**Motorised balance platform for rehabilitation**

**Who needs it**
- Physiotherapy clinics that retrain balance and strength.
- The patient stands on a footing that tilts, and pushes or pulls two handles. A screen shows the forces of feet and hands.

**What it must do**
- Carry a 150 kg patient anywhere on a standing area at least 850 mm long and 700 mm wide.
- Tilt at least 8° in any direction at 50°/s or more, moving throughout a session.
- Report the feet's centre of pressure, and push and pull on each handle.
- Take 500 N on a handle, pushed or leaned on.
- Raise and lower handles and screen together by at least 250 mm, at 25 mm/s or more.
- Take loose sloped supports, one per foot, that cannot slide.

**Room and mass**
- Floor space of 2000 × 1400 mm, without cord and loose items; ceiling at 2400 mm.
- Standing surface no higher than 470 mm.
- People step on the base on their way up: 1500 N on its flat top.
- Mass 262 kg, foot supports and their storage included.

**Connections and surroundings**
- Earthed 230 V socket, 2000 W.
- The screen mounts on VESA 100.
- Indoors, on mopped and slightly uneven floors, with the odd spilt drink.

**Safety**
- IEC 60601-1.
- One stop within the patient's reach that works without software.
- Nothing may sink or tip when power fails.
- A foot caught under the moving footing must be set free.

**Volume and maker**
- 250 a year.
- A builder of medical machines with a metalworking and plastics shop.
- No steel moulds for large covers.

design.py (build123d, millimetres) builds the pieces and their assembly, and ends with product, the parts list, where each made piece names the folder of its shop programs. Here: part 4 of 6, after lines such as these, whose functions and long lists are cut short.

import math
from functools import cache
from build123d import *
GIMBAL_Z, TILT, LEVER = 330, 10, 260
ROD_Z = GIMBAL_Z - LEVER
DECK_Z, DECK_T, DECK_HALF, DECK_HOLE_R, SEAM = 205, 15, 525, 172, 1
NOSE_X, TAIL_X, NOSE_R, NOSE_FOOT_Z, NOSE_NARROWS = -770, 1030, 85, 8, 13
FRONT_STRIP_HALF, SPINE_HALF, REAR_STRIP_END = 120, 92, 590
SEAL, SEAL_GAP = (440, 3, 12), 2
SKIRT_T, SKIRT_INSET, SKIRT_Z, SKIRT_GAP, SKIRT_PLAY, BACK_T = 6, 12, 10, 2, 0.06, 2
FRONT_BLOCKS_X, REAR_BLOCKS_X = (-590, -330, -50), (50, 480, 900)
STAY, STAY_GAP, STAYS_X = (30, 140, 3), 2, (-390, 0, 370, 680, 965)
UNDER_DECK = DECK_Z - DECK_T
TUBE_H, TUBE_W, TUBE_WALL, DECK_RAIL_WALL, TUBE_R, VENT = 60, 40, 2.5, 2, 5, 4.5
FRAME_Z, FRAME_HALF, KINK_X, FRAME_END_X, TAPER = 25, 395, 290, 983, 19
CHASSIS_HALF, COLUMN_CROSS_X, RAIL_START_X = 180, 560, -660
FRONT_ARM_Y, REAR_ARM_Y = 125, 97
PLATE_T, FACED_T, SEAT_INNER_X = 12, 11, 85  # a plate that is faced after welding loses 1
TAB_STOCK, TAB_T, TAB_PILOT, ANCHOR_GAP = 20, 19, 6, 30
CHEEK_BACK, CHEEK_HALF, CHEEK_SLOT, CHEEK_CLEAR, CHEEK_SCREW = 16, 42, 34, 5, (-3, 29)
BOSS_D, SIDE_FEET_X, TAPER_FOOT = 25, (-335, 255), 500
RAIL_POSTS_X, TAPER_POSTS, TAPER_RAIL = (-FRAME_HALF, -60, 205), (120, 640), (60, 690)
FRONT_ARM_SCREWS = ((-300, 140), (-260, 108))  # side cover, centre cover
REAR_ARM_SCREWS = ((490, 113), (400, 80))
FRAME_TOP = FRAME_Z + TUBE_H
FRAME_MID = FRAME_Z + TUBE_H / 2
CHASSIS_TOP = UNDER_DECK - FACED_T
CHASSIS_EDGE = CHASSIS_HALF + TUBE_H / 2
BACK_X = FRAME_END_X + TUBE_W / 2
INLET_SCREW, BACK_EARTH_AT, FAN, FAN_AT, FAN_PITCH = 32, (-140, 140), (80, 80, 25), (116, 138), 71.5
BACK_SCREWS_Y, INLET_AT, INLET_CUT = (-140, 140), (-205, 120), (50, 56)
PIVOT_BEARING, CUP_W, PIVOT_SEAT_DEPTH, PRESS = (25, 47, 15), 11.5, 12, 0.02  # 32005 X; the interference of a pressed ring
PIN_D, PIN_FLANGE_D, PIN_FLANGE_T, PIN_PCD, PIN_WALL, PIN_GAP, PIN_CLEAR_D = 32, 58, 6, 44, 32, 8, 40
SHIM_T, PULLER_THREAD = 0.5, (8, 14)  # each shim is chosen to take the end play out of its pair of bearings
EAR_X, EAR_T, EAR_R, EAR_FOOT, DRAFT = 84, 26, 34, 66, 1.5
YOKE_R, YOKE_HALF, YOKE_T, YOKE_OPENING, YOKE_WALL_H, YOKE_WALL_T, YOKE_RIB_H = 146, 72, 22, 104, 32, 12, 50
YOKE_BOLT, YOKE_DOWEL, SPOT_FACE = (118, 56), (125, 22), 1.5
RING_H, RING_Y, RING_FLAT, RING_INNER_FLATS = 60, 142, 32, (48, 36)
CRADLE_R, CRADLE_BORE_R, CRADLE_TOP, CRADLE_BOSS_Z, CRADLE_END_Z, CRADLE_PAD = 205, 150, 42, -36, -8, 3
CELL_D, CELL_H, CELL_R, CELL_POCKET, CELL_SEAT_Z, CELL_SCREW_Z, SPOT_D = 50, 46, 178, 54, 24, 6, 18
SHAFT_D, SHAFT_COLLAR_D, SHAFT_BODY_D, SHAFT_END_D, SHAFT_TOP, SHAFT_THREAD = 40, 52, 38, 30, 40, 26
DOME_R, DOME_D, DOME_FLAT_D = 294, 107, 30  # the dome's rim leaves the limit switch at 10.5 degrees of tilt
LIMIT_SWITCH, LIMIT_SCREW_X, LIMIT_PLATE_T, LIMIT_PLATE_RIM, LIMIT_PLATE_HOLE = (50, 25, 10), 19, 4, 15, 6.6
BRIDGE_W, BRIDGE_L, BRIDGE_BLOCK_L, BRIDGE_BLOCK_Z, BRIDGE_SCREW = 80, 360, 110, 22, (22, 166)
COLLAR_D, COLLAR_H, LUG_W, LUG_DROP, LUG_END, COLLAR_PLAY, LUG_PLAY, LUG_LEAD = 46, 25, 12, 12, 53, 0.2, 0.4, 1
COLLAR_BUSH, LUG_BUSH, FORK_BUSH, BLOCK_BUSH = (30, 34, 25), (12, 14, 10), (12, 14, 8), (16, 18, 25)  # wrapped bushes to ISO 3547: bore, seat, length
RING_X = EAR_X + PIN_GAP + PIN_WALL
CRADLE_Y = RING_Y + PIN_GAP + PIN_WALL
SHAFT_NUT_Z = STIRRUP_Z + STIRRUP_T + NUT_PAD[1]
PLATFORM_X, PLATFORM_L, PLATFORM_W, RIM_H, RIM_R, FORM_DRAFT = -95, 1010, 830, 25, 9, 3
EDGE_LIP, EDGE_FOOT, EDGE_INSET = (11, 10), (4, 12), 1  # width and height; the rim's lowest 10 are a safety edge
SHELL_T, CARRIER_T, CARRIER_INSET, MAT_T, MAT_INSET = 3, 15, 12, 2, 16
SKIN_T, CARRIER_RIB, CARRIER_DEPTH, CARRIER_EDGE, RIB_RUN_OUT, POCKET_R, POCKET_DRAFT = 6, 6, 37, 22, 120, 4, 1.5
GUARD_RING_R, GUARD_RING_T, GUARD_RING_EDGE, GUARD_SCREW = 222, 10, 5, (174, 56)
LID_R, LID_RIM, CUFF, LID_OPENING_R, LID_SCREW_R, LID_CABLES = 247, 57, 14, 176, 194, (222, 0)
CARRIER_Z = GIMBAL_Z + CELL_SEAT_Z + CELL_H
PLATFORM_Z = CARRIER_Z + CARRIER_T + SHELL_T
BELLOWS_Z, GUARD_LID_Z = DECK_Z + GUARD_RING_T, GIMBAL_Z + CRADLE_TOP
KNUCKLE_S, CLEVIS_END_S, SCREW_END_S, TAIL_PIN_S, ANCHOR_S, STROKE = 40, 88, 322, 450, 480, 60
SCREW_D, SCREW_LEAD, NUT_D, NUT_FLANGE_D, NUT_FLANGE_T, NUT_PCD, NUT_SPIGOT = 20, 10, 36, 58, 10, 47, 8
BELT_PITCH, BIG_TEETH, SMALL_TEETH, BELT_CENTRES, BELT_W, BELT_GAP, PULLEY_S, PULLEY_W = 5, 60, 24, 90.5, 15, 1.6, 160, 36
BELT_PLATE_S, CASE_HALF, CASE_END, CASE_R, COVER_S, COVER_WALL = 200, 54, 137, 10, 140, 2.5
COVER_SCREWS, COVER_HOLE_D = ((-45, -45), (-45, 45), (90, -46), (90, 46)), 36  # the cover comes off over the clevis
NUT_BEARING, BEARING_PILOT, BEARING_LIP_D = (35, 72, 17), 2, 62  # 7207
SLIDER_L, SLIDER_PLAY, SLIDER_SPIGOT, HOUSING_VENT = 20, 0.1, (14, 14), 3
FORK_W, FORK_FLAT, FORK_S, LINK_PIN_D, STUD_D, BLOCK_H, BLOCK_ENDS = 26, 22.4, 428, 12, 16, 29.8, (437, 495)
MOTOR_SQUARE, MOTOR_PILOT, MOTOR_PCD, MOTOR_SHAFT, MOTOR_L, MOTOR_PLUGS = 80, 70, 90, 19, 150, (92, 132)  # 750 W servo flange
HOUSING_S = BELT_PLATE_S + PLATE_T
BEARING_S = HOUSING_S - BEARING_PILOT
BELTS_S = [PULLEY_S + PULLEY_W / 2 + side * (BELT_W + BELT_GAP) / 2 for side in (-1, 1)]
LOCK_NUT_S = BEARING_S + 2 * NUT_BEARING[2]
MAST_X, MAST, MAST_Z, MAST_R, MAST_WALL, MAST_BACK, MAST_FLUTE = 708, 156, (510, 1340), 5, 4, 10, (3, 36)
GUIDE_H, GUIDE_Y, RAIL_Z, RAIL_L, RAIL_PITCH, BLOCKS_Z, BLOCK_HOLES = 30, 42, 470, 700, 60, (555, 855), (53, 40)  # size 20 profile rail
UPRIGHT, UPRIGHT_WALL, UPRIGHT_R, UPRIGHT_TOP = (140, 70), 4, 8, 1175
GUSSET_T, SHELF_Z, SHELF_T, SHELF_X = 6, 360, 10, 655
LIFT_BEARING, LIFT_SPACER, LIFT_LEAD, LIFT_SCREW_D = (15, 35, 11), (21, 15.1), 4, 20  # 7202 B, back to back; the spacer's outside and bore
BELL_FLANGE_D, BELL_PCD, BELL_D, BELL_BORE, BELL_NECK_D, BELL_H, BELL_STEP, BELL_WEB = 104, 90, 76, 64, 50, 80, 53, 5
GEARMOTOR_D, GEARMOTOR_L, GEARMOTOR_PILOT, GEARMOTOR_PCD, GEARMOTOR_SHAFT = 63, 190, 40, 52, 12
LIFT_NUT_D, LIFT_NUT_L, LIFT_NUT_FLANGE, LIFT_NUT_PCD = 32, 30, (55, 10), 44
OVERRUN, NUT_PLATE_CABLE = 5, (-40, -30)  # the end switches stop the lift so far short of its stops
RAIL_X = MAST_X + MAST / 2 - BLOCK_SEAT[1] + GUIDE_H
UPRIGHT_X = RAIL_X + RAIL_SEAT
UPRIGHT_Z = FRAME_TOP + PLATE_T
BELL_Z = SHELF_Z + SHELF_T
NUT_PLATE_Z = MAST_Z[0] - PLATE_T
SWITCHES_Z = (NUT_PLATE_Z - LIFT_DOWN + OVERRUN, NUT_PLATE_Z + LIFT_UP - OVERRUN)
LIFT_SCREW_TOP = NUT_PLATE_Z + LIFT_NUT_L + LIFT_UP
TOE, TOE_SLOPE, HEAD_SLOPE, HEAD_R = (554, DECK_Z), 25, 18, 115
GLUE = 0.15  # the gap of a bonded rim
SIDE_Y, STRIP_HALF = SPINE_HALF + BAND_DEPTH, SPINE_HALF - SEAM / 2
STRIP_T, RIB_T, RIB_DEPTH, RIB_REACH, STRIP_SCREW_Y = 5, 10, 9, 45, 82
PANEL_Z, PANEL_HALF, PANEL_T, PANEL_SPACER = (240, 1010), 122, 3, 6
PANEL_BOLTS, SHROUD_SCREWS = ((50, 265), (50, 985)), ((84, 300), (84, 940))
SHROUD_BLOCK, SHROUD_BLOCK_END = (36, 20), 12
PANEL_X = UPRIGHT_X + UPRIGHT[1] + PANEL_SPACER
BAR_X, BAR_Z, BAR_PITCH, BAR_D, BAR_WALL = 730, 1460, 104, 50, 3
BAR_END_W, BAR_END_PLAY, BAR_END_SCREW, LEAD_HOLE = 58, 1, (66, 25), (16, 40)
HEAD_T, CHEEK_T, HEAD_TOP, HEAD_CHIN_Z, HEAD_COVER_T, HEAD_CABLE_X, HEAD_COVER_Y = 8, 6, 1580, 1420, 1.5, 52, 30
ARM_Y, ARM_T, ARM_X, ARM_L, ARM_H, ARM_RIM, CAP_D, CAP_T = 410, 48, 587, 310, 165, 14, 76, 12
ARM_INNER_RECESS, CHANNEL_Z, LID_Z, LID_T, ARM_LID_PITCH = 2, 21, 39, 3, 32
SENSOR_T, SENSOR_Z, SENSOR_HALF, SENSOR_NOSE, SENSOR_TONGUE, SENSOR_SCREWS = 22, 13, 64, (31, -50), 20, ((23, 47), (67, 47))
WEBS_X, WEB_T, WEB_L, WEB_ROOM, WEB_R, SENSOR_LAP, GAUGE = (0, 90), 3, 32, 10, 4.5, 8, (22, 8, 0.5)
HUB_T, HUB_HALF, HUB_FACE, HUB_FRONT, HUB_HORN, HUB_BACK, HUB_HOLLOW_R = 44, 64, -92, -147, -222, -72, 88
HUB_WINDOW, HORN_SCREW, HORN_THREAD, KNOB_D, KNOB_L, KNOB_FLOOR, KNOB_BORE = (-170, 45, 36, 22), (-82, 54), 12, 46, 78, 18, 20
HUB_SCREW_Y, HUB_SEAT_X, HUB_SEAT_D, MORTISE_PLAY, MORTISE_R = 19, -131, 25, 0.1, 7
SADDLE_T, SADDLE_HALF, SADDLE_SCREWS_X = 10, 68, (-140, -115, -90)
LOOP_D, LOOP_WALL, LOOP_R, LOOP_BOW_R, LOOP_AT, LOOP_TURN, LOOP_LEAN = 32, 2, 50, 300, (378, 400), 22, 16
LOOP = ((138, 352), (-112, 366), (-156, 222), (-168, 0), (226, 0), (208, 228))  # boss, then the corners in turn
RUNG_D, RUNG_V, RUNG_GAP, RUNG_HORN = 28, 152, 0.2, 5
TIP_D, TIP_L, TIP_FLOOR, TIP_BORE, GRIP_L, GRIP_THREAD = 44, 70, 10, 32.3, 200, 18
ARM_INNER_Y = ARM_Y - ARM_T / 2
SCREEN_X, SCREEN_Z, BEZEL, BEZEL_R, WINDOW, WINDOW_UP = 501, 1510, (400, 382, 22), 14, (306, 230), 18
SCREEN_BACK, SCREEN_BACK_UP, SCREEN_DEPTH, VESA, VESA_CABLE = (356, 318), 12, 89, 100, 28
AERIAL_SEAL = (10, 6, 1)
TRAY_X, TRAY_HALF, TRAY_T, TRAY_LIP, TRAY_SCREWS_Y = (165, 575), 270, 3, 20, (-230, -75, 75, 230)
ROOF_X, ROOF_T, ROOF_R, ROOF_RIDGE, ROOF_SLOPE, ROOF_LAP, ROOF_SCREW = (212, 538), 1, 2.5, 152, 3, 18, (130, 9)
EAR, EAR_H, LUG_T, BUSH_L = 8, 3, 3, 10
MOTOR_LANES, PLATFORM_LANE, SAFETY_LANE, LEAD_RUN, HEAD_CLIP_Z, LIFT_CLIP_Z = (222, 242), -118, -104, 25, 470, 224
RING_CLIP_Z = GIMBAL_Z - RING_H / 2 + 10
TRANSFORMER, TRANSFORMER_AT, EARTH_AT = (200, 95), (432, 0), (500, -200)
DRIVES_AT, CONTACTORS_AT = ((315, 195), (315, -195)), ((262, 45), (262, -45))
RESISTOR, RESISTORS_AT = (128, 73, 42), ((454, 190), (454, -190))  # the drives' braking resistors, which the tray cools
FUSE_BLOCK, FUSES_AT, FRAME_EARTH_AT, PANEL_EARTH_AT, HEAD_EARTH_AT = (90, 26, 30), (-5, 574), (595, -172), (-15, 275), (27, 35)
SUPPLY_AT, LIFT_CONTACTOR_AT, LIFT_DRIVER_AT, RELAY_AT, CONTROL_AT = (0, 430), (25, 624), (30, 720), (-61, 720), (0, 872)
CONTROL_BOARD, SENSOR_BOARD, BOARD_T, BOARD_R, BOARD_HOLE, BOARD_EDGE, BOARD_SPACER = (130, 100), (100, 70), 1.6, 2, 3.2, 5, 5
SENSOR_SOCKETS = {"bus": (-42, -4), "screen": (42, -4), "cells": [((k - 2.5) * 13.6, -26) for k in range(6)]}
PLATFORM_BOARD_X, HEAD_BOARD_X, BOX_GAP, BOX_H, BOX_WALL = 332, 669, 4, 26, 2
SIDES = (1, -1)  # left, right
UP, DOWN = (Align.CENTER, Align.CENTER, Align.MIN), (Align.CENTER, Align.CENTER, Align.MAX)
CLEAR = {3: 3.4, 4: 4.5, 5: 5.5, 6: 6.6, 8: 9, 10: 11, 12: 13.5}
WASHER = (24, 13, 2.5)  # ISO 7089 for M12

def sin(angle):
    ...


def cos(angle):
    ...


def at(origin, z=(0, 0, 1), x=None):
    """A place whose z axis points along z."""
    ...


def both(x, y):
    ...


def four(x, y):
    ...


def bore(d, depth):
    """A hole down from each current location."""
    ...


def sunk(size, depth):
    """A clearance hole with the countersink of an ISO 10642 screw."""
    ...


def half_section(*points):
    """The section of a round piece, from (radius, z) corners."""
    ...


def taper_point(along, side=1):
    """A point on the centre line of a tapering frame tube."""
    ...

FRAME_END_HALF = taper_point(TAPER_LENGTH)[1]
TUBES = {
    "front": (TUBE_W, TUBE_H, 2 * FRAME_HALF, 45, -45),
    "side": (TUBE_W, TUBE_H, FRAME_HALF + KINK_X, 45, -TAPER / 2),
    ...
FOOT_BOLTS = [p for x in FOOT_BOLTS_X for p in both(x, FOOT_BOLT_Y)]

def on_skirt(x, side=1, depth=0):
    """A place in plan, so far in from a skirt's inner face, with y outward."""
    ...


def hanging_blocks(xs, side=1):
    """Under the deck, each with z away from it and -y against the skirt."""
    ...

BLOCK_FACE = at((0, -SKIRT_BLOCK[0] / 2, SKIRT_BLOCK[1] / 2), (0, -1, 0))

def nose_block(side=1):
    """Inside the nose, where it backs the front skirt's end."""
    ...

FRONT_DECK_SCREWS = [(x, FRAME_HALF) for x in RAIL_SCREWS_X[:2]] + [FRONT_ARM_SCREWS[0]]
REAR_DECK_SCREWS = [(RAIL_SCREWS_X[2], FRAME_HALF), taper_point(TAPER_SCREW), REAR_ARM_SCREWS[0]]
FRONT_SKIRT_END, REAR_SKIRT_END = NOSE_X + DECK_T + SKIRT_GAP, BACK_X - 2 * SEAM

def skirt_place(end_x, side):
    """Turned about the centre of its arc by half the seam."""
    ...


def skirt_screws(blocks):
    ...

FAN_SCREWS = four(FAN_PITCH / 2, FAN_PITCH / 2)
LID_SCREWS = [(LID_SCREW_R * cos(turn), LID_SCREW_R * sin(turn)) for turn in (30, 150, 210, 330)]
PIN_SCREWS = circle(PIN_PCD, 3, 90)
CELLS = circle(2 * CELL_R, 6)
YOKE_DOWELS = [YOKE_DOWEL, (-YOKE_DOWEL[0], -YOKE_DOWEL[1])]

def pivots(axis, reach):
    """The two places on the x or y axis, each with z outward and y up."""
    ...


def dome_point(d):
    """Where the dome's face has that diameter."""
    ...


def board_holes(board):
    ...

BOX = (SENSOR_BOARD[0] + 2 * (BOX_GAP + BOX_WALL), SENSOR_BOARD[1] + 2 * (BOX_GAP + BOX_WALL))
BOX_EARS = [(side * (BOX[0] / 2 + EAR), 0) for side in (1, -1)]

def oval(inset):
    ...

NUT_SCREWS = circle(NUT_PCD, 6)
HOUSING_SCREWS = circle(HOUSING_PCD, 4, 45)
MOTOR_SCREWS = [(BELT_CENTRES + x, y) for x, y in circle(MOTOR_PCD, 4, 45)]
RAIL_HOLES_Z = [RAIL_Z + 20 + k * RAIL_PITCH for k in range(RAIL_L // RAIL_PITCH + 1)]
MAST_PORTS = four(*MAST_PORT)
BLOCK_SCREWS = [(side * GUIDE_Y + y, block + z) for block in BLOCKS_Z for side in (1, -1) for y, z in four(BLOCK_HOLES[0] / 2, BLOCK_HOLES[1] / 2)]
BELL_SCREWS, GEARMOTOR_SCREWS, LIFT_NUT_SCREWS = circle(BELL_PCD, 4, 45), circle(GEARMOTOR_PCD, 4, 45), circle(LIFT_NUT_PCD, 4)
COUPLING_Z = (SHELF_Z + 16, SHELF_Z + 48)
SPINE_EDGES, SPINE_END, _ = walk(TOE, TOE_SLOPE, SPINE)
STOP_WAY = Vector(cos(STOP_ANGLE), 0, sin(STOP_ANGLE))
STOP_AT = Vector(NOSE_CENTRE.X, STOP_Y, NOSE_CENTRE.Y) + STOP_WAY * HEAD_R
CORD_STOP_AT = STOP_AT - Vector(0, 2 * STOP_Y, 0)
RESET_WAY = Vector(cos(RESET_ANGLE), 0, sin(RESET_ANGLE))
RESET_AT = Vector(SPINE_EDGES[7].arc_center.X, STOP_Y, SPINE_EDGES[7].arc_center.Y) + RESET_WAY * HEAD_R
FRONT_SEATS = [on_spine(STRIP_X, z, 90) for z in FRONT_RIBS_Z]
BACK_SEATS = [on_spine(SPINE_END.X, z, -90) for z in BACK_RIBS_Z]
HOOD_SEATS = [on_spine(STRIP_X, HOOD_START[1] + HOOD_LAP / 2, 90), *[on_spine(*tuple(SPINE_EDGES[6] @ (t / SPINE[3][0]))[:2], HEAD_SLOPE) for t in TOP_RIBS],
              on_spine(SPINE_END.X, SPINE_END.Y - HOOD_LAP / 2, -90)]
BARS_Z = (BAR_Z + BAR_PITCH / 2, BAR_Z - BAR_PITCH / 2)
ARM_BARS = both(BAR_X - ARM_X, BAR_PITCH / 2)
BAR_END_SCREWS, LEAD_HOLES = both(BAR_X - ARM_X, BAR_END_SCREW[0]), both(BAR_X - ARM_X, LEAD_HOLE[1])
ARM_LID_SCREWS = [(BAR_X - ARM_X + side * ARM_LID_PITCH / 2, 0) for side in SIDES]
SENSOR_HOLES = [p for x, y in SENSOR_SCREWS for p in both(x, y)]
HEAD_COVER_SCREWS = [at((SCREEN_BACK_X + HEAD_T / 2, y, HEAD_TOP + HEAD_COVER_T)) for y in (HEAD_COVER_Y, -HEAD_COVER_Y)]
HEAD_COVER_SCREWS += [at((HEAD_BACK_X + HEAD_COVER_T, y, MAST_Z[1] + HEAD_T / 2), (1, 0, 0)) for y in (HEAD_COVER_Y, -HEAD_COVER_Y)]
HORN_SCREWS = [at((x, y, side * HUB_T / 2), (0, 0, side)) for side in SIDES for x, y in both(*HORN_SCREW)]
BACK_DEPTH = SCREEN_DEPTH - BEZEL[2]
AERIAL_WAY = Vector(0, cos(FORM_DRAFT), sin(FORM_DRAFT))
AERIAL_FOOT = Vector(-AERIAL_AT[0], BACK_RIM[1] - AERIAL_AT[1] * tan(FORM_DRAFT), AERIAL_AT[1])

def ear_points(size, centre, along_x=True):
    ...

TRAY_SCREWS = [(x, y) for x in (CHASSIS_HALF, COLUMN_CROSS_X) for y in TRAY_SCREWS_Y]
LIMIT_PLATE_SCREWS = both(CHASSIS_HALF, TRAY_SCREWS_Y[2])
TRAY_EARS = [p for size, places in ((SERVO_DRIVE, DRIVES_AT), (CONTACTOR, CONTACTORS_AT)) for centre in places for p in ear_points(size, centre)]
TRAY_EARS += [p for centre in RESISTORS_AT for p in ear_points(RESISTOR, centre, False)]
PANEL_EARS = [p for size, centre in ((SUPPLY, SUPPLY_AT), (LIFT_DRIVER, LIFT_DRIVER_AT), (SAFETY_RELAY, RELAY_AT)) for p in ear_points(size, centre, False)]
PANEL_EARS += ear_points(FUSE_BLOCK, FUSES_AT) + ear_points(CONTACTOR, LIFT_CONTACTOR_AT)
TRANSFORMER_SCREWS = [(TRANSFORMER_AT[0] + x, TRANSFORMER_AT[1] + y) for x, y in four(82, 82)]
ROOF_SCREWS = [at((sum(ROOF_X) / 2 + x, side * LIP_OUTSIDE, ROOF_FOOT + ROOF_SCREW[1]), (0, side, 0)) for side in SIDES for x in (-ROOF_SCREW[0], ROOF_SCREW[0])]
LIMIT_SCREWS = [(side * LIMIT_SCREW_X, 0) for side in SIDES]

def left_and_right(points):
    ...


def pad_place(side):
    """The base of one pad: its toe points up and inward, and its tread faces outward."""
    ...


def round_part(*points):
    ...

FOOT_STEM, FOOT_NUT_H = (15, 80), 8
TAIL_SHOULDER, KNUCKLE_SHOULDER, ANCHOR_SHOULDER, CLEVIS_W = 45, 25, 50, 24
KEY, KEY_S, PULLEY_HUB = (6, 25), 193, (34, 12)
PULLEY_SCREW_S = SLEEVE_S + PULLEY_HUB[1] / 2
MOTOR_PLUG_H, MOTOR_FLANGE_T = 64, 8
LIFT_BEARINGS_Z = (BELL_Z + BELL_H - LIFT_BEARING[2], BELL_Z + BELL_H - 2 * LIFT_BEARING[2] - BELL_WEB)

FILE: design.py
def make_lead_screw():
    """With its ends machined for the bearings, a KM2 nut, the coupling and the stop washer; z as in the machine."""
    r, journal, end, foot = LIFT_SCREW_D / 2, LIFT_BEARING[0] / 2, GEARMOTOR_SHAFT / 2, sum(COUPLING_Z) / 2 + 1
    with BuildPart() as screw:
        revolve(half_section((0, foot), (end, foot), (end, LIFT_BEARINGS_Z[1] - 8), (journal, LIFT_BEARINGS_Z[1] - 8), (journal, BELL_Z + BELL_H),
                             (r, BELL_Z + BELL_H), (r, LIFT_SCREW_TOP), (0, LIFT_SCREW_TOP)), Axis.Z)
        with Locations((0, 0, LIFT_SCREW_TOP)):
            bore(10, 22)
    return screw.part


def make_lead_nut():
    r, (flange, t) = LIFT_SCREW_D / 2 + 0.04, LIFT_NUT_FLANGE
    with BuildPart() as nut:
        revolve(half_section((r, -t), (flange / 2, -t), (flange / 2, 0), (LIFT_NUT_D / 2, 0), (LIFT_NUT_D / 2, LIFT_NUT_L), (r, LIFT_NUT_L)), Axis.Z)
        with Locations(*LIFT_NUT_SCREWS):
            bore(5, t)
    return nut.part


def make_gearmotor_case():
    r = GEARMOTOR_D / 2
    with BuildPart() as case:
        revolve(half_section((0, -GEARMOTOR_L), (r - 8, -GEARMOTOR_L), (r - 8, 22 - GEARMOTOR_L), (r, 22 - GEARMOTOR_L), (r, 0), (GEARMOTOR_PILOT / 2, 0),
                             (GEARMOTOR_PILOT / 2, 4), (0, 4)), Axis.Z)
        with Locations((0, 0, 4)):
            bore(GEARMOTOR_SHAFT + 0.1, 64)
        with Locations(*GEARMOTOR_SCREWS):
            bore(5, 12)
    return case.part


def make_gearmotor_shaft():
    return round_part((0, -59), (GEARMOTOR_SHAFT / 2, -59), (GEARMOTOR_SHAFT / 2, sum(COUPLING_Z) / 2 - 1 - SHELF_Z), (0, sum(COUPLING_Z) / 2 - 1 - SHELF_Z))


SWITCH_L, SWITCH_GAP = 50, 2  # the gap to the mast is set on the switch's thread


def make_end_switch():
    return round_part((0, 0), (6, 0), (6, SWITCH_L - 6), (4, SWITCH_L), (0, SWITCH_L))


def make_limit_switch():
    """Flat; it senses through the middle of its top."""
    with BuildPart() as switch:
        Box(*LIMIT_SWITCH, align=UP)
        with Locations(*[(x, y, LIMIT_SWITCH[2]) for x, y in LIMIT_SCREWS]):
            sunk(3, LIMIT_SWITCH[2])
    return switch.part


def make_safety_edge():
    """In the cover's coordinates. Its foot is bonded inside the rim; its lip switches at 25 N and gives 8 more, while the platform stops in 6."""
    with BuildPart() as edge:
        with BuildSketch():
            add(oval(EDGE_INSET))
            add(oval(EDGE_INSET + EDGE_LIP[0]), mode=Mode.SUBTRACT)
        extrude(amount=-EDGE_LIP[1])
        fillet(edge.edges().group_by(Axis.Z)[0], 4)
        with BuildPart():
            extrude(oval(SHELL_T), EDGE_FOOT[1], taper=FORM_DRAFT)
            extrude(oval(SHELL_T + EDGE_FOOT[0]), EDGE_FOOT[1], mode=Mode.SUBTRACT)
    return edge.part


def make_strain_gauge():
    with BuildPart() as gauge:
        Box(*GAUGE, align=UP)
    return gauge.part


def make_panel_computer():
    """In the coordinates of the screen's back; its glass lies against the bezel."""
    back = BACK_DEPTH - SHELL_T
    with BuildPart() as computer:
        with Locations((0, WINDOW_UP, SHELL_T - BEZEL[2] - SEAM)):
            Box(WINDOW[0] + 30, WINDOW[1] + 34, 24, align=UP)
        Box(240, 170, back, align=UP)
        with Locations(*[(x, y, back) for x, y in four(VESA / 2, VESA / 2)]):
            bore(4, 12)
    return computer.part


def make_aerial():
    return round_part((0, -9), (3, -9), (3, 0), (5, 0), (5, 6), (3.5, 8), (3.5, 22), (2, 24), (0, 24))


def make_stop_button():
    """For a hole of 22; its two contacts lie behind the panel."""
    return round_part((0, -48), (10, -48), (10, -14), (11, -14), (11, 0), (15, 0), (15, 6), (9, 7), (9, 15), (17, 16), (18, 21), (15, 26), (8, 28), (0, 28.5))


def make_cord_stop():
    """With its magnetic key on; the key's cord to the patient is not drawn."""
    return round_part((0, -48), (10, -48), (10, -14), (11, -14), (11, 0), (15, 0), (15, 6), (13, 6), (13, 12), (11, 14), (0, 14))


def make_reset_button():
    return round_part((0, -40), (10, -40), (10, -14), (11, -14), (11, 0), (14.5, 0), (14.5, 8), (11, 10), (11, 9), (0, 9))


def eared_unit(size):
    """A closed electrical unit with a fixing ear at each end."""
    with BuildPart() as unit:
        Box(*size, align=UP)
        chamfer(unit.edges().group_by(Axis.Z)[-1], 2)
        with BuildSketch():
            RectangleRounded(size[0] + 2 * EAR + 12, 16, 4)
            with Locations(*ear_points(size, (0, 0))):
                Circle(CLEAR[4] / 2, mode=Mode.SUBTRACT)
        extrude(amount=EAR_H)
    return unit.part


def make_transformer():
    r, h = TRANSFORMER[0] / 2, TRANSFORMER[1]
    with BuildPart() as transformer:
        Cylinder(r, h, align=UP)
        fillet(transformer.edges().group_by(Axis.Z)[-1], 20)
        with BuildSketch():
            RectangleRounded(180, 180, 8)
            with Locations(*[(x - TRANSFORMER_AT[0], y - TRANSFORMER_AT[1]) for x, y in TRANSFORMER_SCREWS]):
                Circle(CLEAR[5] / 2, mode=Mode.SUBTRACT)
        extrude(amount=EAR_H)
    return transformer.part


INLET_DEPTH, PLUG = 60, (32, 24, 16)  # IEC 60320 C20 and C19


def make_inlet():
    """Screwed behind the panel, whose inner face is z = 0; the breaker's rocker lies above the socket."""
    with BuildPart() as inlet:
        with Locations((0, 0, BACK_T + 1)):
            Box(INLET_CUT[0] - 2, INLET_CUT[1] - 2, INLET_DEPTH + BACK_T + 1, align=DOWN)
            with Locations((0, 17)):
                Box(26, 12, 4, align=UP)
            with Locations((0, -10)):
                Box(*PLUG, align=DOWN, mode=Mode.SUBTRACT)
        Box(2 * INLET_SCREW + 12, INLET_CUT[1] + 4, 6, align=DOWN)
        with Locations((0, -10, BACK_T + 1)):
            Box(*PLUG, align=DOWN, mode=Mode.SUBTRACT)
        with Locations(*[(side * INLET_SCREW, 0) for side in (1, -1)]):
            bore(4, 6)
    return inlet.part


def make_fan():
    """Behind the panel, whose inner face is z = 0."""
    with BuildPart() as fan:
        with BuildSketch():
            RectangleRounded(*FAN[:2], 4)
            Circle(FAN[0] / 2 - 2, mode=Mode.SUBTRACT)
            Circle(16)
            with PolarLocations(FAN[0] / 4 + 6, 7):
                Rectangle(FAN[0] / 4 + 5, 3)
            with Locations(*FAN_SCREWS):
                Circle(2, mode=Mode.SUBTRACT)
        extrude(amount=-FAN[2])
    return fan.part


CLIP_H = 7


def make_cable_clip():
    """On an adhesive base; the cable runs along x."""
    with BuildPart() as clip:
        Box(19, 11, 2, align=UP)
        with BuildSketch(Plane.YZ):
            with Locations((0, CLIP_H)):
                Circle(5.5)
                Circle(4, mode=Mode.SUBTRACT)
        extrude(amount=4, both=True)
    return clip.part


def grommet(hole, opening, squeeze):
    """Drawn at its free size, which the hole squeezes."""
    r, inner = (hole + squeeze) / 2, opening / 2
    return round_part((inner, -BUSH_L), (r - squeeze, -BUSH_L), (r, 1 - BUSH_L), (r, 0), (r + 1.5, 0), (r + 1.5, 1.5), (inner, 1.5))


def heat_insert(size, length):
    return round_part((size / 2, -length), (size / 2 + 0.5, -length), (size / 2 + 0.5, 0), (size / 2, 0))


def make_cord_connector():
    with BuildPart() as plug:
        Box(*PLUG, align=DOWN)
        Box(PLUG[0] + 2, PLUG[1] + 2, 22, align=UP)
        Cylinder(7, 32, align=UP)
    return plug.part


def make_cord_plug():
    with BuildPart() as plug:
        revolve(half_section((0, 0), (7, 0), (9, 16), (18, 26), (18, 46), (0, 46)), Axis.Z)
        with Locations(*[(side * 9.5, 0, 46) for side in (1, -1)]):
            Cylinder(2.4, 19, align=UP)
    return plug.part


# ======================================================================== where the copies stand
FLIP = Rot(180, 0, 0)
GIMBAL, FRAME, DECK = Pos(0, 0, GIMBAL_Z), Pos(0, 0, FRAME_MID), Pos(0, 0, UNDER_DECK)

LIFT = Pos(MAST_X, 0, 0)
ACTUATORS = [at((0, 0, ROD_Z), (-1, side, 0), (1, side, 0)) for side in SIDES]
MOTORS = [place * Pos(BELT_CENTRES, 0, 0) for place in ACTUATORS]
FLAT_ON_ROD = at((0, 0, 0), (0, 1, 0), (0, 0, 1))
ANCHORS = [Pos(0, 0, ROD_Z) * Rot(0, 0, side * 135) * Pos(ANCHOR_S, 0) for side in SIDES]
ARMS = [at((ARM_X, side * ARM_INNER_Y, BAR_Z), (0, side, 0), (1, 0, 0)) for side in SIDES]
HUBS = [at((ARM_X, side * ARM_Y, BAR_Z), (0, -1, 0), (1, 0, 0)) for side in SIDES]
PANEL = at((PANEL_X, 0, 0), (1, 0, 0), (0, 1, 0))
PANEL_FACE, TRAY_FACE = PANEL * Pos(0, 0, PANEL_T), Pos(0, 0, FRAME_Z)
BACK = at((BACK_X, 0, 0), (1, 0, 0), (0, 1, 0))
SCREEN = at((SCREEN_X + BEZEL[2], 0, SCREEN_Z), (1, 0, 0), (0, 1, 0))
PLATFORM_BOX = at((PLATFORM_BOARD_X, 0, CARRIER_Z + CARRIER_T - SKIN_T), (0, 0, -1), (0, 1, 0))
BOARD_SEATS = [PLATFORM_BOX, at((HEAD_BOARD_X, 0, MAST_Z[1] + HEAD_T), x=(0, 1, 0)), PANEL_FACE * Pos(*CONTROL_AT)]
BOARD_POSTS = [seat * Pos(*p) for seat, size in zip(BOARD_SEATS, (SENSOR_BOARD, SENSOR_BOARD, CONTROL_BOARD)) for p in board_holes(size)]
PINS = [GIMBAL * p for p in pivots("x", RING_X + SHIM_T) + pivots("y", CRADLE_Y + SHIM_T)]
RING_SLANT = Vector(RING_X - PIN_WALL, -RING_INNER_FLATS[0]), Vector(RING_INNER_FLATS[1], PIN_WALL - RING_Y)  # the ends of the ring's inner face, rear right
RING_CLIP = Pos(0, 0, RING_CLIP_Z) * at((RING_SLANT[0] + RING_SLANT[1]) / 2, (RING_SLANT[1] - RING_SLANT[0]).cross(Vector(0, 0, 1)), (0, 0, -1))
STOP, CORD_STOP, RESET = at(STOP_AT, STOP_WAY), at(CORD_STOP_AT, STOP_WAY), at(RESET_AT, RESET_WAY)
AERIAL = SCREEN * at(AERIAL_FOOT, AERIAL_WAY)
INLET = BACK * Pos(*INLET_AT)
EARTHS = [TRAY_FACE * Pos(*EARTH_AT), BACK * Pos(*BACK_EARTH_AT) * FLIP, PANEL_FACE * Pos(*PANEL_EARTH_AT), Pos(*FRAME_EARTH_AT, FRAME_TOP),
          LIFT * Pos(*HEAD_EARTH_AT, MAST_Z[1] + HEAD_T)]
WALL_PLUG = at((TAIL_X + 35, 60, 18), (0, 1, 0), (1, 0, 0))


def side_on(y):
    """For flat pieces drawn with x as in the machine and y up; their thickness runs toward -y."""
    return at((0, y, 0), (0, -1, 0), (1, 0, 0))


def upright_at(x, y, turn=0):
    return Pos(x, y, FRAME_TOP) * Rot(0, 0, turn) * Rot(0, -90, 0)


def on_points(points, z, down=False):
    return [Pos(x, y, z) * (FLIP if down else Location()) for x, y in points]


def each_side(points):
    return [(x, side * y) for side in SIDES for x, y in points]


def in_each(frames, *places):
    return [frame * place for frame in frames for place in places]


def loop_place(side, up):
    outward, ahead = Vector(-sin(LOOP_TURN), side * cos(LOOP_TURN), 0), Vector(-cos(LOOP_TURN), -side * sin(LOOP_TURN), 0)
    away = Vector(0, 0, up) * cos(LOOP_LEAN) + ahead * sin(LOOP_LEAN)
    return at((LOOP_AT[0], side * LOOP_AT[1], BAR_Z + up * (HUB_HALF + SADDLE_T + LOOP_D / 2)), outward.cross(away), outward)


QUARTERS = [(-1, 1), (1, -1), (1, 1), (-1, -1)]  # side and height of the four loops: two of kind A, two of kind B
LOOPS = [loop_place(*quarter) for quarter in QUARTERS]
TIPS = [at((loop * Pos(*LOOP[0])).position, (-1, 0, 0)) for loop in LOOPS]
LOWER_TIPS = [tip for tip, (_, up) in zip(TIPS, QUARTERS) if up < 0]
FEET = each_side([(x, FRAME_HALF) for x in SIDE_FEET_X] + [taper_point(TAPER_FOOT)])
DECK_SCREWS, CENTRE_SCREWS = each_side(FRONT_DECK_SCREWS + REAR_DECK_SCREWS), each_side([FRONT_ARM_SCREWS[1], REAR_ARM_SCREWS[1]])
HANGING_BLOCKS = [place for xs in (FRONT_BLOCKS_X, REAR_BLOCKS_X) for side in SIDES for place in hanging_blocks(xs, side)]
RIBS = [seat * Pos(STRIP_T, 0) * Rot(90 - 90 * side, 0, 0) for side in SIDES for seat in FRONT_SEATS + BACK_SEATS + HOOD_SEATS]
PADS = [pad_place(side) for side in SIDES]

AT = {
    # base frame
    "Front tube": [FRAME * Pos(-FRAME_HALF, FRAME_HALF) * Rot(0, 0, -90)],
    "Side tube": [FRAME * flip * Pos(-FRAME_HALF, -FRAME_HALF) for flip in (FLIP, Location())],
    "Taper tube": [FRAME * flip * Pos(KINK_X, -FRAME_HALF) * Rot(0, 0, TAPER) for flip in (FLIP, Location())],
    "Rear tube": [FRAME * Pos(FRAME_END_X, -FRAME_END_HALF) * Rot(0, 0, 90)],
    "Cross tube": [FRAME * Pos(CHASSIS_HALF, -TUBES["cross"][2] / 2) * Rot(0, 0, 90)],
    "Column cross tube": [FRAME * Pos(COLUMN_CROSS_X, -TUBES["column cross"][2] / 2) * Rot(0, 0, 90)],
    "Foot boss": on_points(FEET, FRAME_Z),
    "Anchor tab": in_each(ANCHORS, Pos(0, 0, -ANCHOR_GAP / 2 - TAB_T)),
    "Column seat": [Pos(0, 0, FRAME_TOP - PLATE_T)],
    "Chassis leg": [upright_at(*p) for p in both(CHASSIS_HALF, CHASSIS_HALF)],
    "Chassis tube": [Rot(0, 0, 90 * k) * Pos(-CHASSIS_HALF, -CHASSIS_HALF, CHASSIS_TOP - TUBE_W / 2) for k in range(4)],
    "Seat plate": [Pos(0, 0, CHASSIS_TOP) * Rot(0, 0, turn) for turn in (0, 180)],
    "Post": [place for side in SIDES for place in (
        *[upright_at(x, side * FRAME_HALF) for x in RAIL_POSTS_X], *[upright_at(*taper_point(t, side), -side * TAPER) for t in TAPER_POSTS],
        upright_at(-FRAME_HALF, side * FRONT_ARM_Y), upright_at(COLUMN_CROSS_X, side * REAR_ARM_Y))],
    "Front arm": on_points(both(RAIL_START_X, FRONT_ARM_Y), UNDER_DECK - TUBE_W / 2),
    "Rear arm": on_points(both(CHASSIS_EDGE, REAR_ARM_Y), UNDER_DECK - TUBE_W / 2),
    "Deck rail": on_points(both(RAIL_START_X, FRAME_HALF), UNDER_DECK - TUBE_W / 2),
    "Taper rail": [Pos(*taper_point(TAPER_RAIL[0], side), UNDER_DECK - TUBE_W / 2) * Rot(0, 0, -side * TAPER) for side in SIDES],
    "Skirt stay": [Pos(0, 0, FRAME_Z - STAY[2]) * on_skirt(x, side, STAY_GAP) for side in SIDES for x in STAYS_X],
    "Deck rivet nut": on_points(DECK_SCREWS + CENTRE_SCREWS, UNDER_DECK),
    "Frame rivet nut": on_points(TRAY_SCREWS, FRAME_Z, down=True) + [BACK * Pos(y, FRAME_MID) for y in BACK_SCREWS_Y],
    "Foot": on_points(FEET, 0),
    "Foot nut": on_points(FEET, FRAME_Z - FOOT_NUT_H),
    # deck, skirts and guard
    **{name: [DECK] for name in ("Left front deck", "Right front deck", "Left rear deck", "Right rear deck", "Front centre cover", "Rear centre cover")},
    "Seam seal": [Pos(REAR_STRIP_END, side * (SPINE_HALF + SEAM / 2 - SEAL_GAP), DECK_Z - DECK_T / 2) * Rot(90 - 90 * side, 0, 0) for side in SIDES],
    "Deck screw": on_points(DECK_SCREWS, DECK_Z),
    "Centre cover screw": on_points(CENTRE_SCREWS, DECK_Z),
    **{f"{name} {end} skirt": [skirt_place(end_x, side)] for end, end_x in (("front", FRONT_SKIRT_END), ("rear", REAR_SKIRT_END))
       for name, side in zip(("Left", "Right"), SIDES)},
    "Skirt block": in_each([DECK], *HANGING_BLOCKS, *map(nose_block, SIDES)),
    "Skirt insert": in_each([DECK], *[block * BLOCK_FACE for block in HANGING_BLOCKS]),
    "Skirt screw": skirt_screws(HANGING_BLOCKS),
    "Back panel": [BACK],
    "Back panel screw": [BACK * Pos(y, FRAME_MID, BACK_T) for y in BACK_SCREWS_Y],
    "Guard ring": [Pos(0, 0, DECK_Z)],
    "Guard screw": on_points(four(*GUARD_SCREW), BELLOWS_Z),
    "Guard bellows": [Pos(0, 0, BELLOWS_Z)],
    "Guard lid": [Pos(0, 0, GUARD_LID_Z)],
    "Guard lid screw": on_points(LID_SCREWS, GUARD_LID_Z + SHELL_T),
    "Guard lid bush": [Pos(*LID_CABLES, GUARD_LID_Z + SHELL_T)],
    "Rear cowl": [Pos(0, 0, DECK_Z + GLUE)],
    # gimbal
    **{name: [GIMBAL] for name in ("Yoke", "Ring", "Cradle", "Shaft", "Shaft plate", "Tilt dome")},
    "Shaft nut": [GIMBAL * Pos(0, 0, SHAFT_NUT_Z)],
    "Shaft shim": [GIMBAL * Pos(0, 0, SHAFT_TOP)],
    "Yoke screw": on_points(four(*YOKE_BOLT), UNDER_DECK + YOKE_T - SPOT_FACE),
    "Yoke dowel": on_points(YOKE_DOWELS[:1], CHASSIS_TOP),
    "Yoke diamond pin": [Pos(*YOKE_DOWELS[1], CHASSIS_TOP) * Rot(0, 0, Vector(*YOKE_DOWEL).get_angle(Vector(1, 0)))],
    "Tilt buffer": [DECK],
    **{name: [GIMBAL * p * Pos(0, 0, -PIVOT_SEAT_DEPTH) for p in pivots("x", EAR_X) + pivots("y", RING_Y)]
       for name in ("Pivot bearing inner", "Pivot bearing outer")},
    "Pivot pin": PINS,
    "Pin shim": in_each(PINS, Pos(0, 0, -SHIM_T)),
    "Pin screw, thread lock": in_each(PINS, *on_points(PIN_SCREWS, PIN_FLANGE_T)),
    "Shaft plate screw": on_points(four(*BRIDGE_SCREW), GIMBAL_Z + CRADLE_TOP + PLATE_T),
    "Shaft top washer": [Pos(0, 0, GIMBAL_Z + CRADLE_TOP + PLATE_T)],
    "Shaft screw, thread lock": [Pos(0, 0, GIMBAL_Z + CRADLE_TOP + PLATE_T + WASHER[2])],
    "Shaft foot screw, thread lock": [GIMBAL * Pos(0, 0, dome_point(DOME_FLAT_D)[1]) * FLIP],
    "Rod collar": in_each(ACTUATORS, FLAT_ON_ROD),
    "Collar bush": in_each(ACTUATORS, FLAT_ON_ROD * Pos(0, 0, COLLAR_PLAY / 2)),
    "Lug bush": in_each(ACTUATORS, at((-LUG_BUSH[2] / 2, 0, KNUCKLE_S), (1, 0, 0))),
    # platform
    "Load cell": on_points(CELLS, GIMBAL_Z + CELL_SEAT_Z),
    "Cell screw": on_points(CELLS, GIMBAL_Z + CELL_SCREW_Z, down=True),
    "Carrier": [Pos(0, 0, CARRIER_Z)],
    "Carrier screw": on_points(CELLS, CARRIER_Z + CARRIER_T),
    **{name: [Pos(0, 0, PLATFORM_Z - RIM_H)] for name in ("Platform cover", "Safety edge")},
    "Mat": [Pos(0, 0, PLATFORM_Z)],
    "Mat plug": on_points(CELLS, CARRIER_Z + CARRIER_T),
    "Board box": [PLATFORM_BOX],
    "Box screw": in_each([PLATFORM_BOX], *on_points(BOX_EARS, EAR_H)),
    # actuators
    **{name: ACTUATORS for name in ("Actuator housing", "Nut sleeve", "Ball screw", "Ball nut", "Nut pulley")},
    "Belt plate": in_each(ACTUATORS, Pos(0, 0, BELT_PLATE_S)),
    "Belt cover": in_each(ACTUATORS, Pos(0, 0, COVER_S)),
    "Belt": in_each(ACTUATORS, *[Pos(0, 0, s) for s in BELTS_S]),
    "Screw slider": in_each(ACTUATORS, Pos(0, 0, SCREW_END_S)),
    "Slider screw, thread lock": in_each(ACTUATORS, Pos(0, 0, SCREW_END_S + SLIDER_L)),
    **{name: in_each(ACTUATORS, Pos(0, 0, BEARING_S), Pos(0, 0, BEARING_S + NUT_BEARING[2])) for name in ("Nut bearing inner", "Nut bearing outer")},
    "Sleeve nut": in_each(ACTUATORS, Pos(0, 0, LOCK_NUT_S)),
    "Nut screw, thread lock": in_each(ACTUATORS, *on_points(NUT_SCREWS, PULLEY_S - NUT_FLANGE_T, down=True)),
    "Housing screw, thread lock": in_each(ACTUATORS, *on_points(HOUSING_SCREWS, BELT_PLATE_S, down=True)),
    "Belt cover screw": in_each(ACTUATORS, *on_points(COVER_SCREWS, BELT_PLATE_S - 12, down=True)),
    "Servo motor case": [motor * Pos(0, 0, HOUSING_S) * Rot(0, 0, turn) for motor, turn in zip(MOTORS, (180, 0))],
    "Servo motor shaft": in_each(MOTORS, Pos(0, 0, HOUSING_S)),
    "Motor pulley": MOTORS,
    "Motor key": in_each(MOTORS, Pos(MOTOR_SHAFT / 2 - 0.5, 0, KEY_S)),
    "Pulley set screw, thread lock": in_each(MOTORS, at((PULLEY_HUB[0] / 2, 0, PULLEY_SCREW_S), (1, 0, 0))),
    "Motor nut bar": in_each(MOTORS, *on_points(both(0, MOTOR_PCD / 2 * sin(45)), BELT_PLATE_S, down=True)),
    "Motor screw, thread lock": in_each(ACTUATORS, *on_points(MOTOR_SCREWS, HOUSING_S + MOTOR_FLANGE_T)),
    "Clevis": in_each(ACTUATORS, Pos(0, 0, KNUCKLE_S)),
    "Knuckle bolt": in_each(ACTUATORS, at((CLEVIS_W / 2, 0, KNUCKLE_S), (1, 0, 0))),
    "Tail bolt": in_each(ACTUATORS, at((FORK_FLAT, 0, TAIL_PIN_S), (1, 0, 0))),
    "Link nut": in_each(ACTUATORS, at((CLEVIS_W / 2 - KNUCKLE_SHOULDER, 0, KNUCKLE_S), (-1, 0, 0)), at((FORK_FLAT - TAIL_SHOULDER, 0, TAIL_PIN_S), (-1, 0, 0))),
    "Fork bush": in_each(ACTUATORS, *[at((side * (FORK_W / 2 + 0.5), 0, TAIL_PIN_S), (side, 0, 0)) for side in SIDES]),
    "Cardan block": ANCHORS,
    "Block bush": in_each(ANCHORS, Pos(0, 0, -BLOCK_BUSH[2] / 2)),
    "Tail set screw, thread lock": in_each(ANCHORS, Pos(TAIL_PIN_S - ANCHOR_S, 0, LINK_PIN_D / 2 - 0.02 + 8)),
    "Anchor cheek": in_each(ANCHORS, Pos(0, 0, -ANCHOR_GAP / 2)),
    "Cheek screw, thread lock": in_each(ANCHORS, *on_points(both(*CHEEK_SCREW), ANCHOR_GAP / 2 + PLATE_T)),
    "Anchor bolt": in_each(ANCHORS, Pos(0, 0, ANCHOR_SHOULDER - ANCHOR_GAP / 2 - TAB_PILOT)),
    # column and lift
    "Column foot": [Pos(0, 0, FRAME_TOP)],
    "Column bolt": on_points(FOOT_BOLTS, UPRIGHT_Z),
    "Upright": [at((UPRIGHT_X + UPRIGHT[1] / 2, 0, UPRIGHT_Z), (-1, 0, 0), (0, 0, 1))],
    "Gusset": [side_on(UPRIGHT[0] / 2 - UPRIGHT_R), side_on(GUSSET_T + UPRIGHT_R - UPRIGHT[0] / 2)],
    "Shelf": [LIFT * Pos(0, 0, SHELF_Z)],
    "Rail pad": [at((UPRIGHT_X, -GUIDE_Y, RAIL_Z + RAIL_L), (-1, 0, 0), (0, 0, -1))],
    "Plain pad": [at((UPRIGHT_X, GUIDE_Y, RAIL_Z), (-1, 0, 0), (0, 0, 1))],
    "Guide rail": on_points(both(RAIL_X, GUIDE_Y), RAIL_Z),
    "Rail screw": [at((RAIL_X - 9, side * GUIDE_Y, z), (-1, 0, 0)) for side in SIDES for z in RAIL_HOLES_Z],
    "Guide block": [Pos(RAIL_X, side * GUIDE_Y, z) for z in BLOCKS_Z for side in SIDES],
    "Block screw": [at((RAIL_X - GUIDE_H + 9, y, z), (1, 0, 0)) for y, z in BLOCK_SCREWS],
    "End switch": [at((MAST_X + MAST / 2 + SWITCH_GAP, 0, z), (1, 0, 0)) for z in SWITCHES_Z],
    "End switch nut": [at((UPRIGHT_X, 0, z), (-1, 0, 0)) for z in SWITCHES_Z],
    **{name: [LIFT * Pos(0, 0, SHELF_Z)] for name in ("Lift motor case", "Lift motor shaft")},
    "Lift motor screw": in_each([LIFT], *on_points(GEARMOTOR_SCREWS, BELL_Z)),
    "Lift housing": [LIFT * Pos(0, 0, BELL_Z)],
    "Lift housing screw": in_each([LIFT], *on_points(BELL_SCREWS, BELL_Z + 8)),
    **{name: [LIFT * Pos(0, 0, z) for z in LIFT_BEARINGS_Z] for name in ("Lift bearing inner", "Lift bearing outer")},
    "Lift spacer": [LIFT * Pos(0, 0, LIFT_BEARINGS_Z[0] - BELL_WEB)],
    "Lift lock nut": [LIFT * Pos(0, 0, LIFT_BEARINGS_Z[1]) * FLIP],
    "Coupling": [LIFT * Pos(0, 0, COUPLING_Z[0])],
    "Lift buffer": [LIFT * Pos(0, 0, BELL_Z + BELL_H)],
    "Lead screw": [LIFT],
    **{name: [LIFT * Pos(0, 0, NUT_PLATE_Z)] for name in ("Lead nut", "Nut plate")},
    "Lead nut screw": in_each([LIFT], *on_points(LIFT_NUT_SCREWS, MAST_Z[0])),
    "Lift stop washer": [LIFT * Pos(0, 0, LIFT_SCREW_TOP)],
    "Lift stop screw, thread lock": [LIFT * Pos(0, 0, LIFT_SCREW_TOP + 2.5)],
    "Mast": [LIFT * Pos(0, 0, MAST_Z[0])],
    "Mast foot screw": in_each([LIFT], *on_points(MAST_PORTS, NUT_PLATE_Z, down=True)),
    # shroud
    "Left band": [side_on(SPINE_HALF)],
    "Right band": [side_on(-SPINE_HALF)],
    **{name: [side_on(SIDE_Y + SHELL_T), side_on(-SIDE_Y)] for name in ("Side panel", "Head panel")},
    **{name: [Location()] for name in ("Front strip", "Hood", "Head cover", "Head chin")},
    "Shroud block": in_each([PANEL_FACE], *[Pos(side * y, z) * Rot(0, 0, 90 - 90 * side) for side in SIDES for y, z in SHROUD_SCREWS]),
    "Shroud screw": in_each([PANEL_FACE], *[Pos(side * y, z, SHROUD_BLOCK[1]) for side in SIDES for y, z in SHROUD_SCREWS]),
    "Strip rib": RIBS,
    "Strip insert": in_each(RIBS, at((0, STRIP_SCREW_Y, 0), (-1, 0, 0))),
    "Strip screw": in_each(RIBS, at((-STRIP_T, STRIP_SCREW_Y, 0), (-1, 0, 0))),
    "Back strip": [at((SPINE_END.X - STRIP_T, 0, 0), (1, 0, 0), (0, 1, 0))],
    "Stop button": [STOP],
    "Cord stop": [CORD_STOP],
    "Reset button": [RESET],
    "Button nut": in_each([STOP, RESET, CORD_STOP], Pos(0, 0, math.sqrt((HEAD_R - STRIP_T) ** 2 - 15 ** 2) - HEAD_R) * FLIP),
    # head, arms and handles
    "Head plate": [LIFT * Pos(0, 0, MAST_Z[1])],
    "Head screw": in_each([LIFT], *on_points(MAST_PORTS, MAST_Z[1] + HEAD_T)),
    "Head cheek": [side_on(MAST / 2), side_on(CHEEK_T - MAST / 2)],
    "Screen plate": [SCREEN * Pos(0, 0, BACK_DEPTH)],
    "Head cover screw": HEAD_COVER_SCREWS,
    "Crossbar": [at((BAR_X, 0, z), (0, 1, 0), (1, 0, 0)) for z in BARS_Z],
    **{name: ARMS for name in ("Bar end", "Side arm", "Handle sensor")},
    "Arm screw, thread lock": in_each(ARMS, *on_points(BAR_END_SCREWS, BAR_END_SCREW[1])),
    "Sensor screw, thread lock": in_each(ARMS, *on_points(SENSOR_HOLES, ARM_INNER_RECESS, down=True)),
    "Strain gauge": in_each(ARMS, *[at((x, y, SENSOR_Z + SENSOR_T / 2), (1, 0, 0), (0, 1, 0)) for x, y in both(WEBS_X[1] + WEB_T / 2, SENSOR_TONGUE + WEB_L / 2)]),
    "Arm lid": in_each(ARMS, Pos(0, 0, LID_Z)),
    "Arm lid screw": in_each(ARMS, *on_points(ARM_LID_SCREWS, LID_Z + LID_T)),
    "End cap": in_each(ARMS, *on_points(ARM_BARS, LID_Z + LID_T)),
    "Hub": HUBS,
    "Hub washer": in_each(HUBS, *[at((x, y, 0), (-1, 0, 0)) for x, y in both(HUB_SEAT_X, HUB_SCREW_Y)]),
    "Hub screw, thread lock": in_each(HUBS, *[at((x, y, 0), (-1, 0, 0)) for x, y in both(HUB_SEAT_X - WASHER[2], HUB_SCREW_Y)]),
    "Horn screw": in_each(HUBS, *HORN_SCREWS),
    "Hub knob": in_each(HUBS, at((HUB_FRONT, 0, 0), (-1, 0, 0))),
    "Knob screw, thread lock": in_each(HUBS, at((HUB_FRONT - KNOB_FLOOR, 0, 0), (-1, 0, 0))),
    "Saddle": [Pos(ARM_X, side * ARM_Y, BAR_Z + up * (HUB_HALF + SADDLE_T / 2)) * (Location() if side > 0 else FLIP) * Pos(0, 0, -SADDLE_T / 2) for side,
               up in QUARTERS],
    "Saddle screw, thread lock": [at((ARM_X + x, side * ARM_Y, BAR_Z + up * (HUB_HALF + SADDLE_T)), (0, 0, up)) for side, up in QUARTERS for x in SADDLE_SCREWS_X],
    "Handle loop A": LOOPS[:2],
    "Handle loop B": LOOPS[2:],
    "Rung": in_each(LOOPS, Pos(0, RUNG_V)),
    "Tip boss": TIPS,
    "Grip": in_each(LOWER_TIPS, Pos(0, 0, TIP_FLOOR - TIP_L / 2)),
    "Grip screw, thread lock": in_each(LOWER_TIPS, Pos(0, 0, -TIP_L / 2) * FLIP),
    # screen
    "Bezel": [SCREEN * Pos(0, 0, -SEAM) * Rot(0, 180, 0)],
    **{name: [SCREEN] for name in ("Screen back", "Panel computer")},
    "Screen screw": in_each([SCREEN], *on_points(four(VESA / 2, VESA / 2), BACK_DEPTH + HEAD_T)),
    "Aerial seal": [AERIAL],
    "Aerial": [AERIAL * Pos(0, 0, AERIAL_SEAL[2])],
    "Aerial nut": [AERIAL * Pos(0, 0, -SHELL_T) * FLIP],
    # electrics
    "Tray": [Pos(0, 0, FRAME_Z - TRAY_T)],
    "Tray screw": on_points([p for p in TRAY_SCREWS if p not in LIMIT_PLATE_SCREWS], FRAME_Z - TRAY_T, down=True),
    "Drip roof": [Pos(sum(ROOF_X) / 2, 0) * Rot(0, 0, 90)],
    "Roof screw": in_each(ROOF_SCREWS, Pos(0, 0, ROOF_T)),
    "Limit plate": [Pos(0, 0, FRAME_Z - TRAY_T - LIMIT_PLATE_T)],
    "Limit plate screw, thread lock": on_points(LIMIT_PLATE_SCREWS, FRAME_Z - TRAY_T - LIMIT_PLATE_T, down=True),
    "Limit switch": [Pos(0, 0, FRAME_Z - TRAY_T)],
    "Limit switch screw, thread lock": on_points(LIMIT_SCREWS, FRAME_Z - TRAY_T + LIMIT_SWITCH[2]),
    "Transformer": [TRAY_FACE * Pos(*TRANSFORMER_AT)],
    "Transformer screw": on_points(TRANSFORMER_SCREWS, FRAME_Z + EAR_H),
    "Servo drive": on_points(DRIVES_AT, FRAME_Z),
    "Braking resistor": [place * Rot(0, 0, 90) for place in on_points(RESISTORS_AT, FRAME_Z)],
    "Contactor": on_points(CONTACTORS_AT, FRAME_Z),

    "Clinch nut M4": on_points(TRAY_EARS, FRAME_Z - TRAY_T, down=True) + in_each(ROOF_SCREWS, Pos(0, 0, -TRAY_T) * FLIP)
    + in_each([PANEL], *on_points(PANEL_EARS, 0, down=True)),
    "Clinch nut M5": on_points(TRANSFORMER_SCREWS, FRAME_Z - TRAY_T, down=True) + in_each([PANEL], *on_points(left_and_right(SHROUD_SCREWS), 0, down=True)),
    "Earth lug": EARTHS,
    "Earth screw": [EARTHS[0] * Pos(0, 0, LUG_T), EARTHS[1] * Pos(0, 0, -BACK_T) * FLIP, EARTHS[2] * Pos(0, 0, -PANEL_T) * FLIP,
                    *in_each(EARTHS[3:], Pos(0, 0, LUG_T))],
    "Earth nut": [EARTHS[0] * Pos(0, 0, -TRAY_T) * FLIP, *in_each(EARTHS[1:3], Pos(0, 0, LUG_T))],
    "Fan": [BACK * Pos(*FAN_AT)],
    "Fan screw": in_each([BACK * Pos(*FAN_AT)], *on_points(FAN_SCREWS, BACK_T)),
    "Cable clip": [
        *on_points([(CHASSIS_HALF, side * y) for side in SIDES for y in MOTOR_LANES] + [(CHASSIS_HALF, PLATFORM_LANE)], FRAME_TOP),
        PLATFORM_BOX * Pos(SENSOR_SOCKETS["bus"][0], -BOX[1] / 2 - LEAD_RUN) * Rot(0, 0, 90),
        at((UPRIGHT_X + 22, -UPRIGHT[0] / 2, HEAD_CLIP_Z), (0, -1, 0), (0, 0, 1)),
        at((MAST_X + NUT_PLATE_CABLE[0], 12 - MAST / 2, NUT_PLATE_Z), (0, 0, -1), (0, 1, 0)),
        at((UPRIGHT_X + 50, UPRIGHT[0] / 2, LIFT_CLIP_Z), (0, 1, 0), (-1, 0, 0)), Pos(CHASSIS_HALF, SAFETY_LANE, FRAME_TOP), RING_CLIP],
    "Cable bush": [LIFT * Pos(*NUT_PLATE_CABLE, NUT_PLATE_Z) * FLIP, LIFT * Pos(HEAD_CABLE_X, 0, MAST_Z[1] + HEAD_T),
                   SCREEN * Pos(0, -VESA / 2, BACK_DEPTH + HEAD_T),
                   *[at((BAR_X - BAR_D / 2, 0, z), (-1, 0, 0)) for z in BARS_Z]],
    "Control panel": [PANEL],
    "Panel spacer": in_each([PANEL], *[Pos(side * y, z, -PANEL_SPACER) for side in SIDES for y, z in PANEL_BOLTS]),
    "Panel screw": in_each([PANEL_FACE], *[Pos(side * y, z) for side in SIDES for y, z in PANEL_BOLTS]),
    **{name: [PANEL_FACE * Pos(*centre) * Rot(0, 0, 90)] for name,
       centre in (("Power supply", SUPPLY_AT), ("Lift driver", LIFT_DRIVER_AT), ("Safety relay", RELAY_AT))},
    "Fuse block": [PANEL_FACE * Pos(*FUSES_AT)],
    "Lift contactor": [PANEL_FACE * Pos(*LIFT_CONTACTOR_AT)],
    "Unit screw, thread lock": in_each([TRAY_FACE], *on_points(TRAY_EARS, EAR_H)) + in_each([PANEL_FACE], *on_points(PANEL_EARS, EAR_H)),
    "Sensor board": in_each(BOARD_SEATS[:2], Pos(0, 0, BOARD_SPACER)),
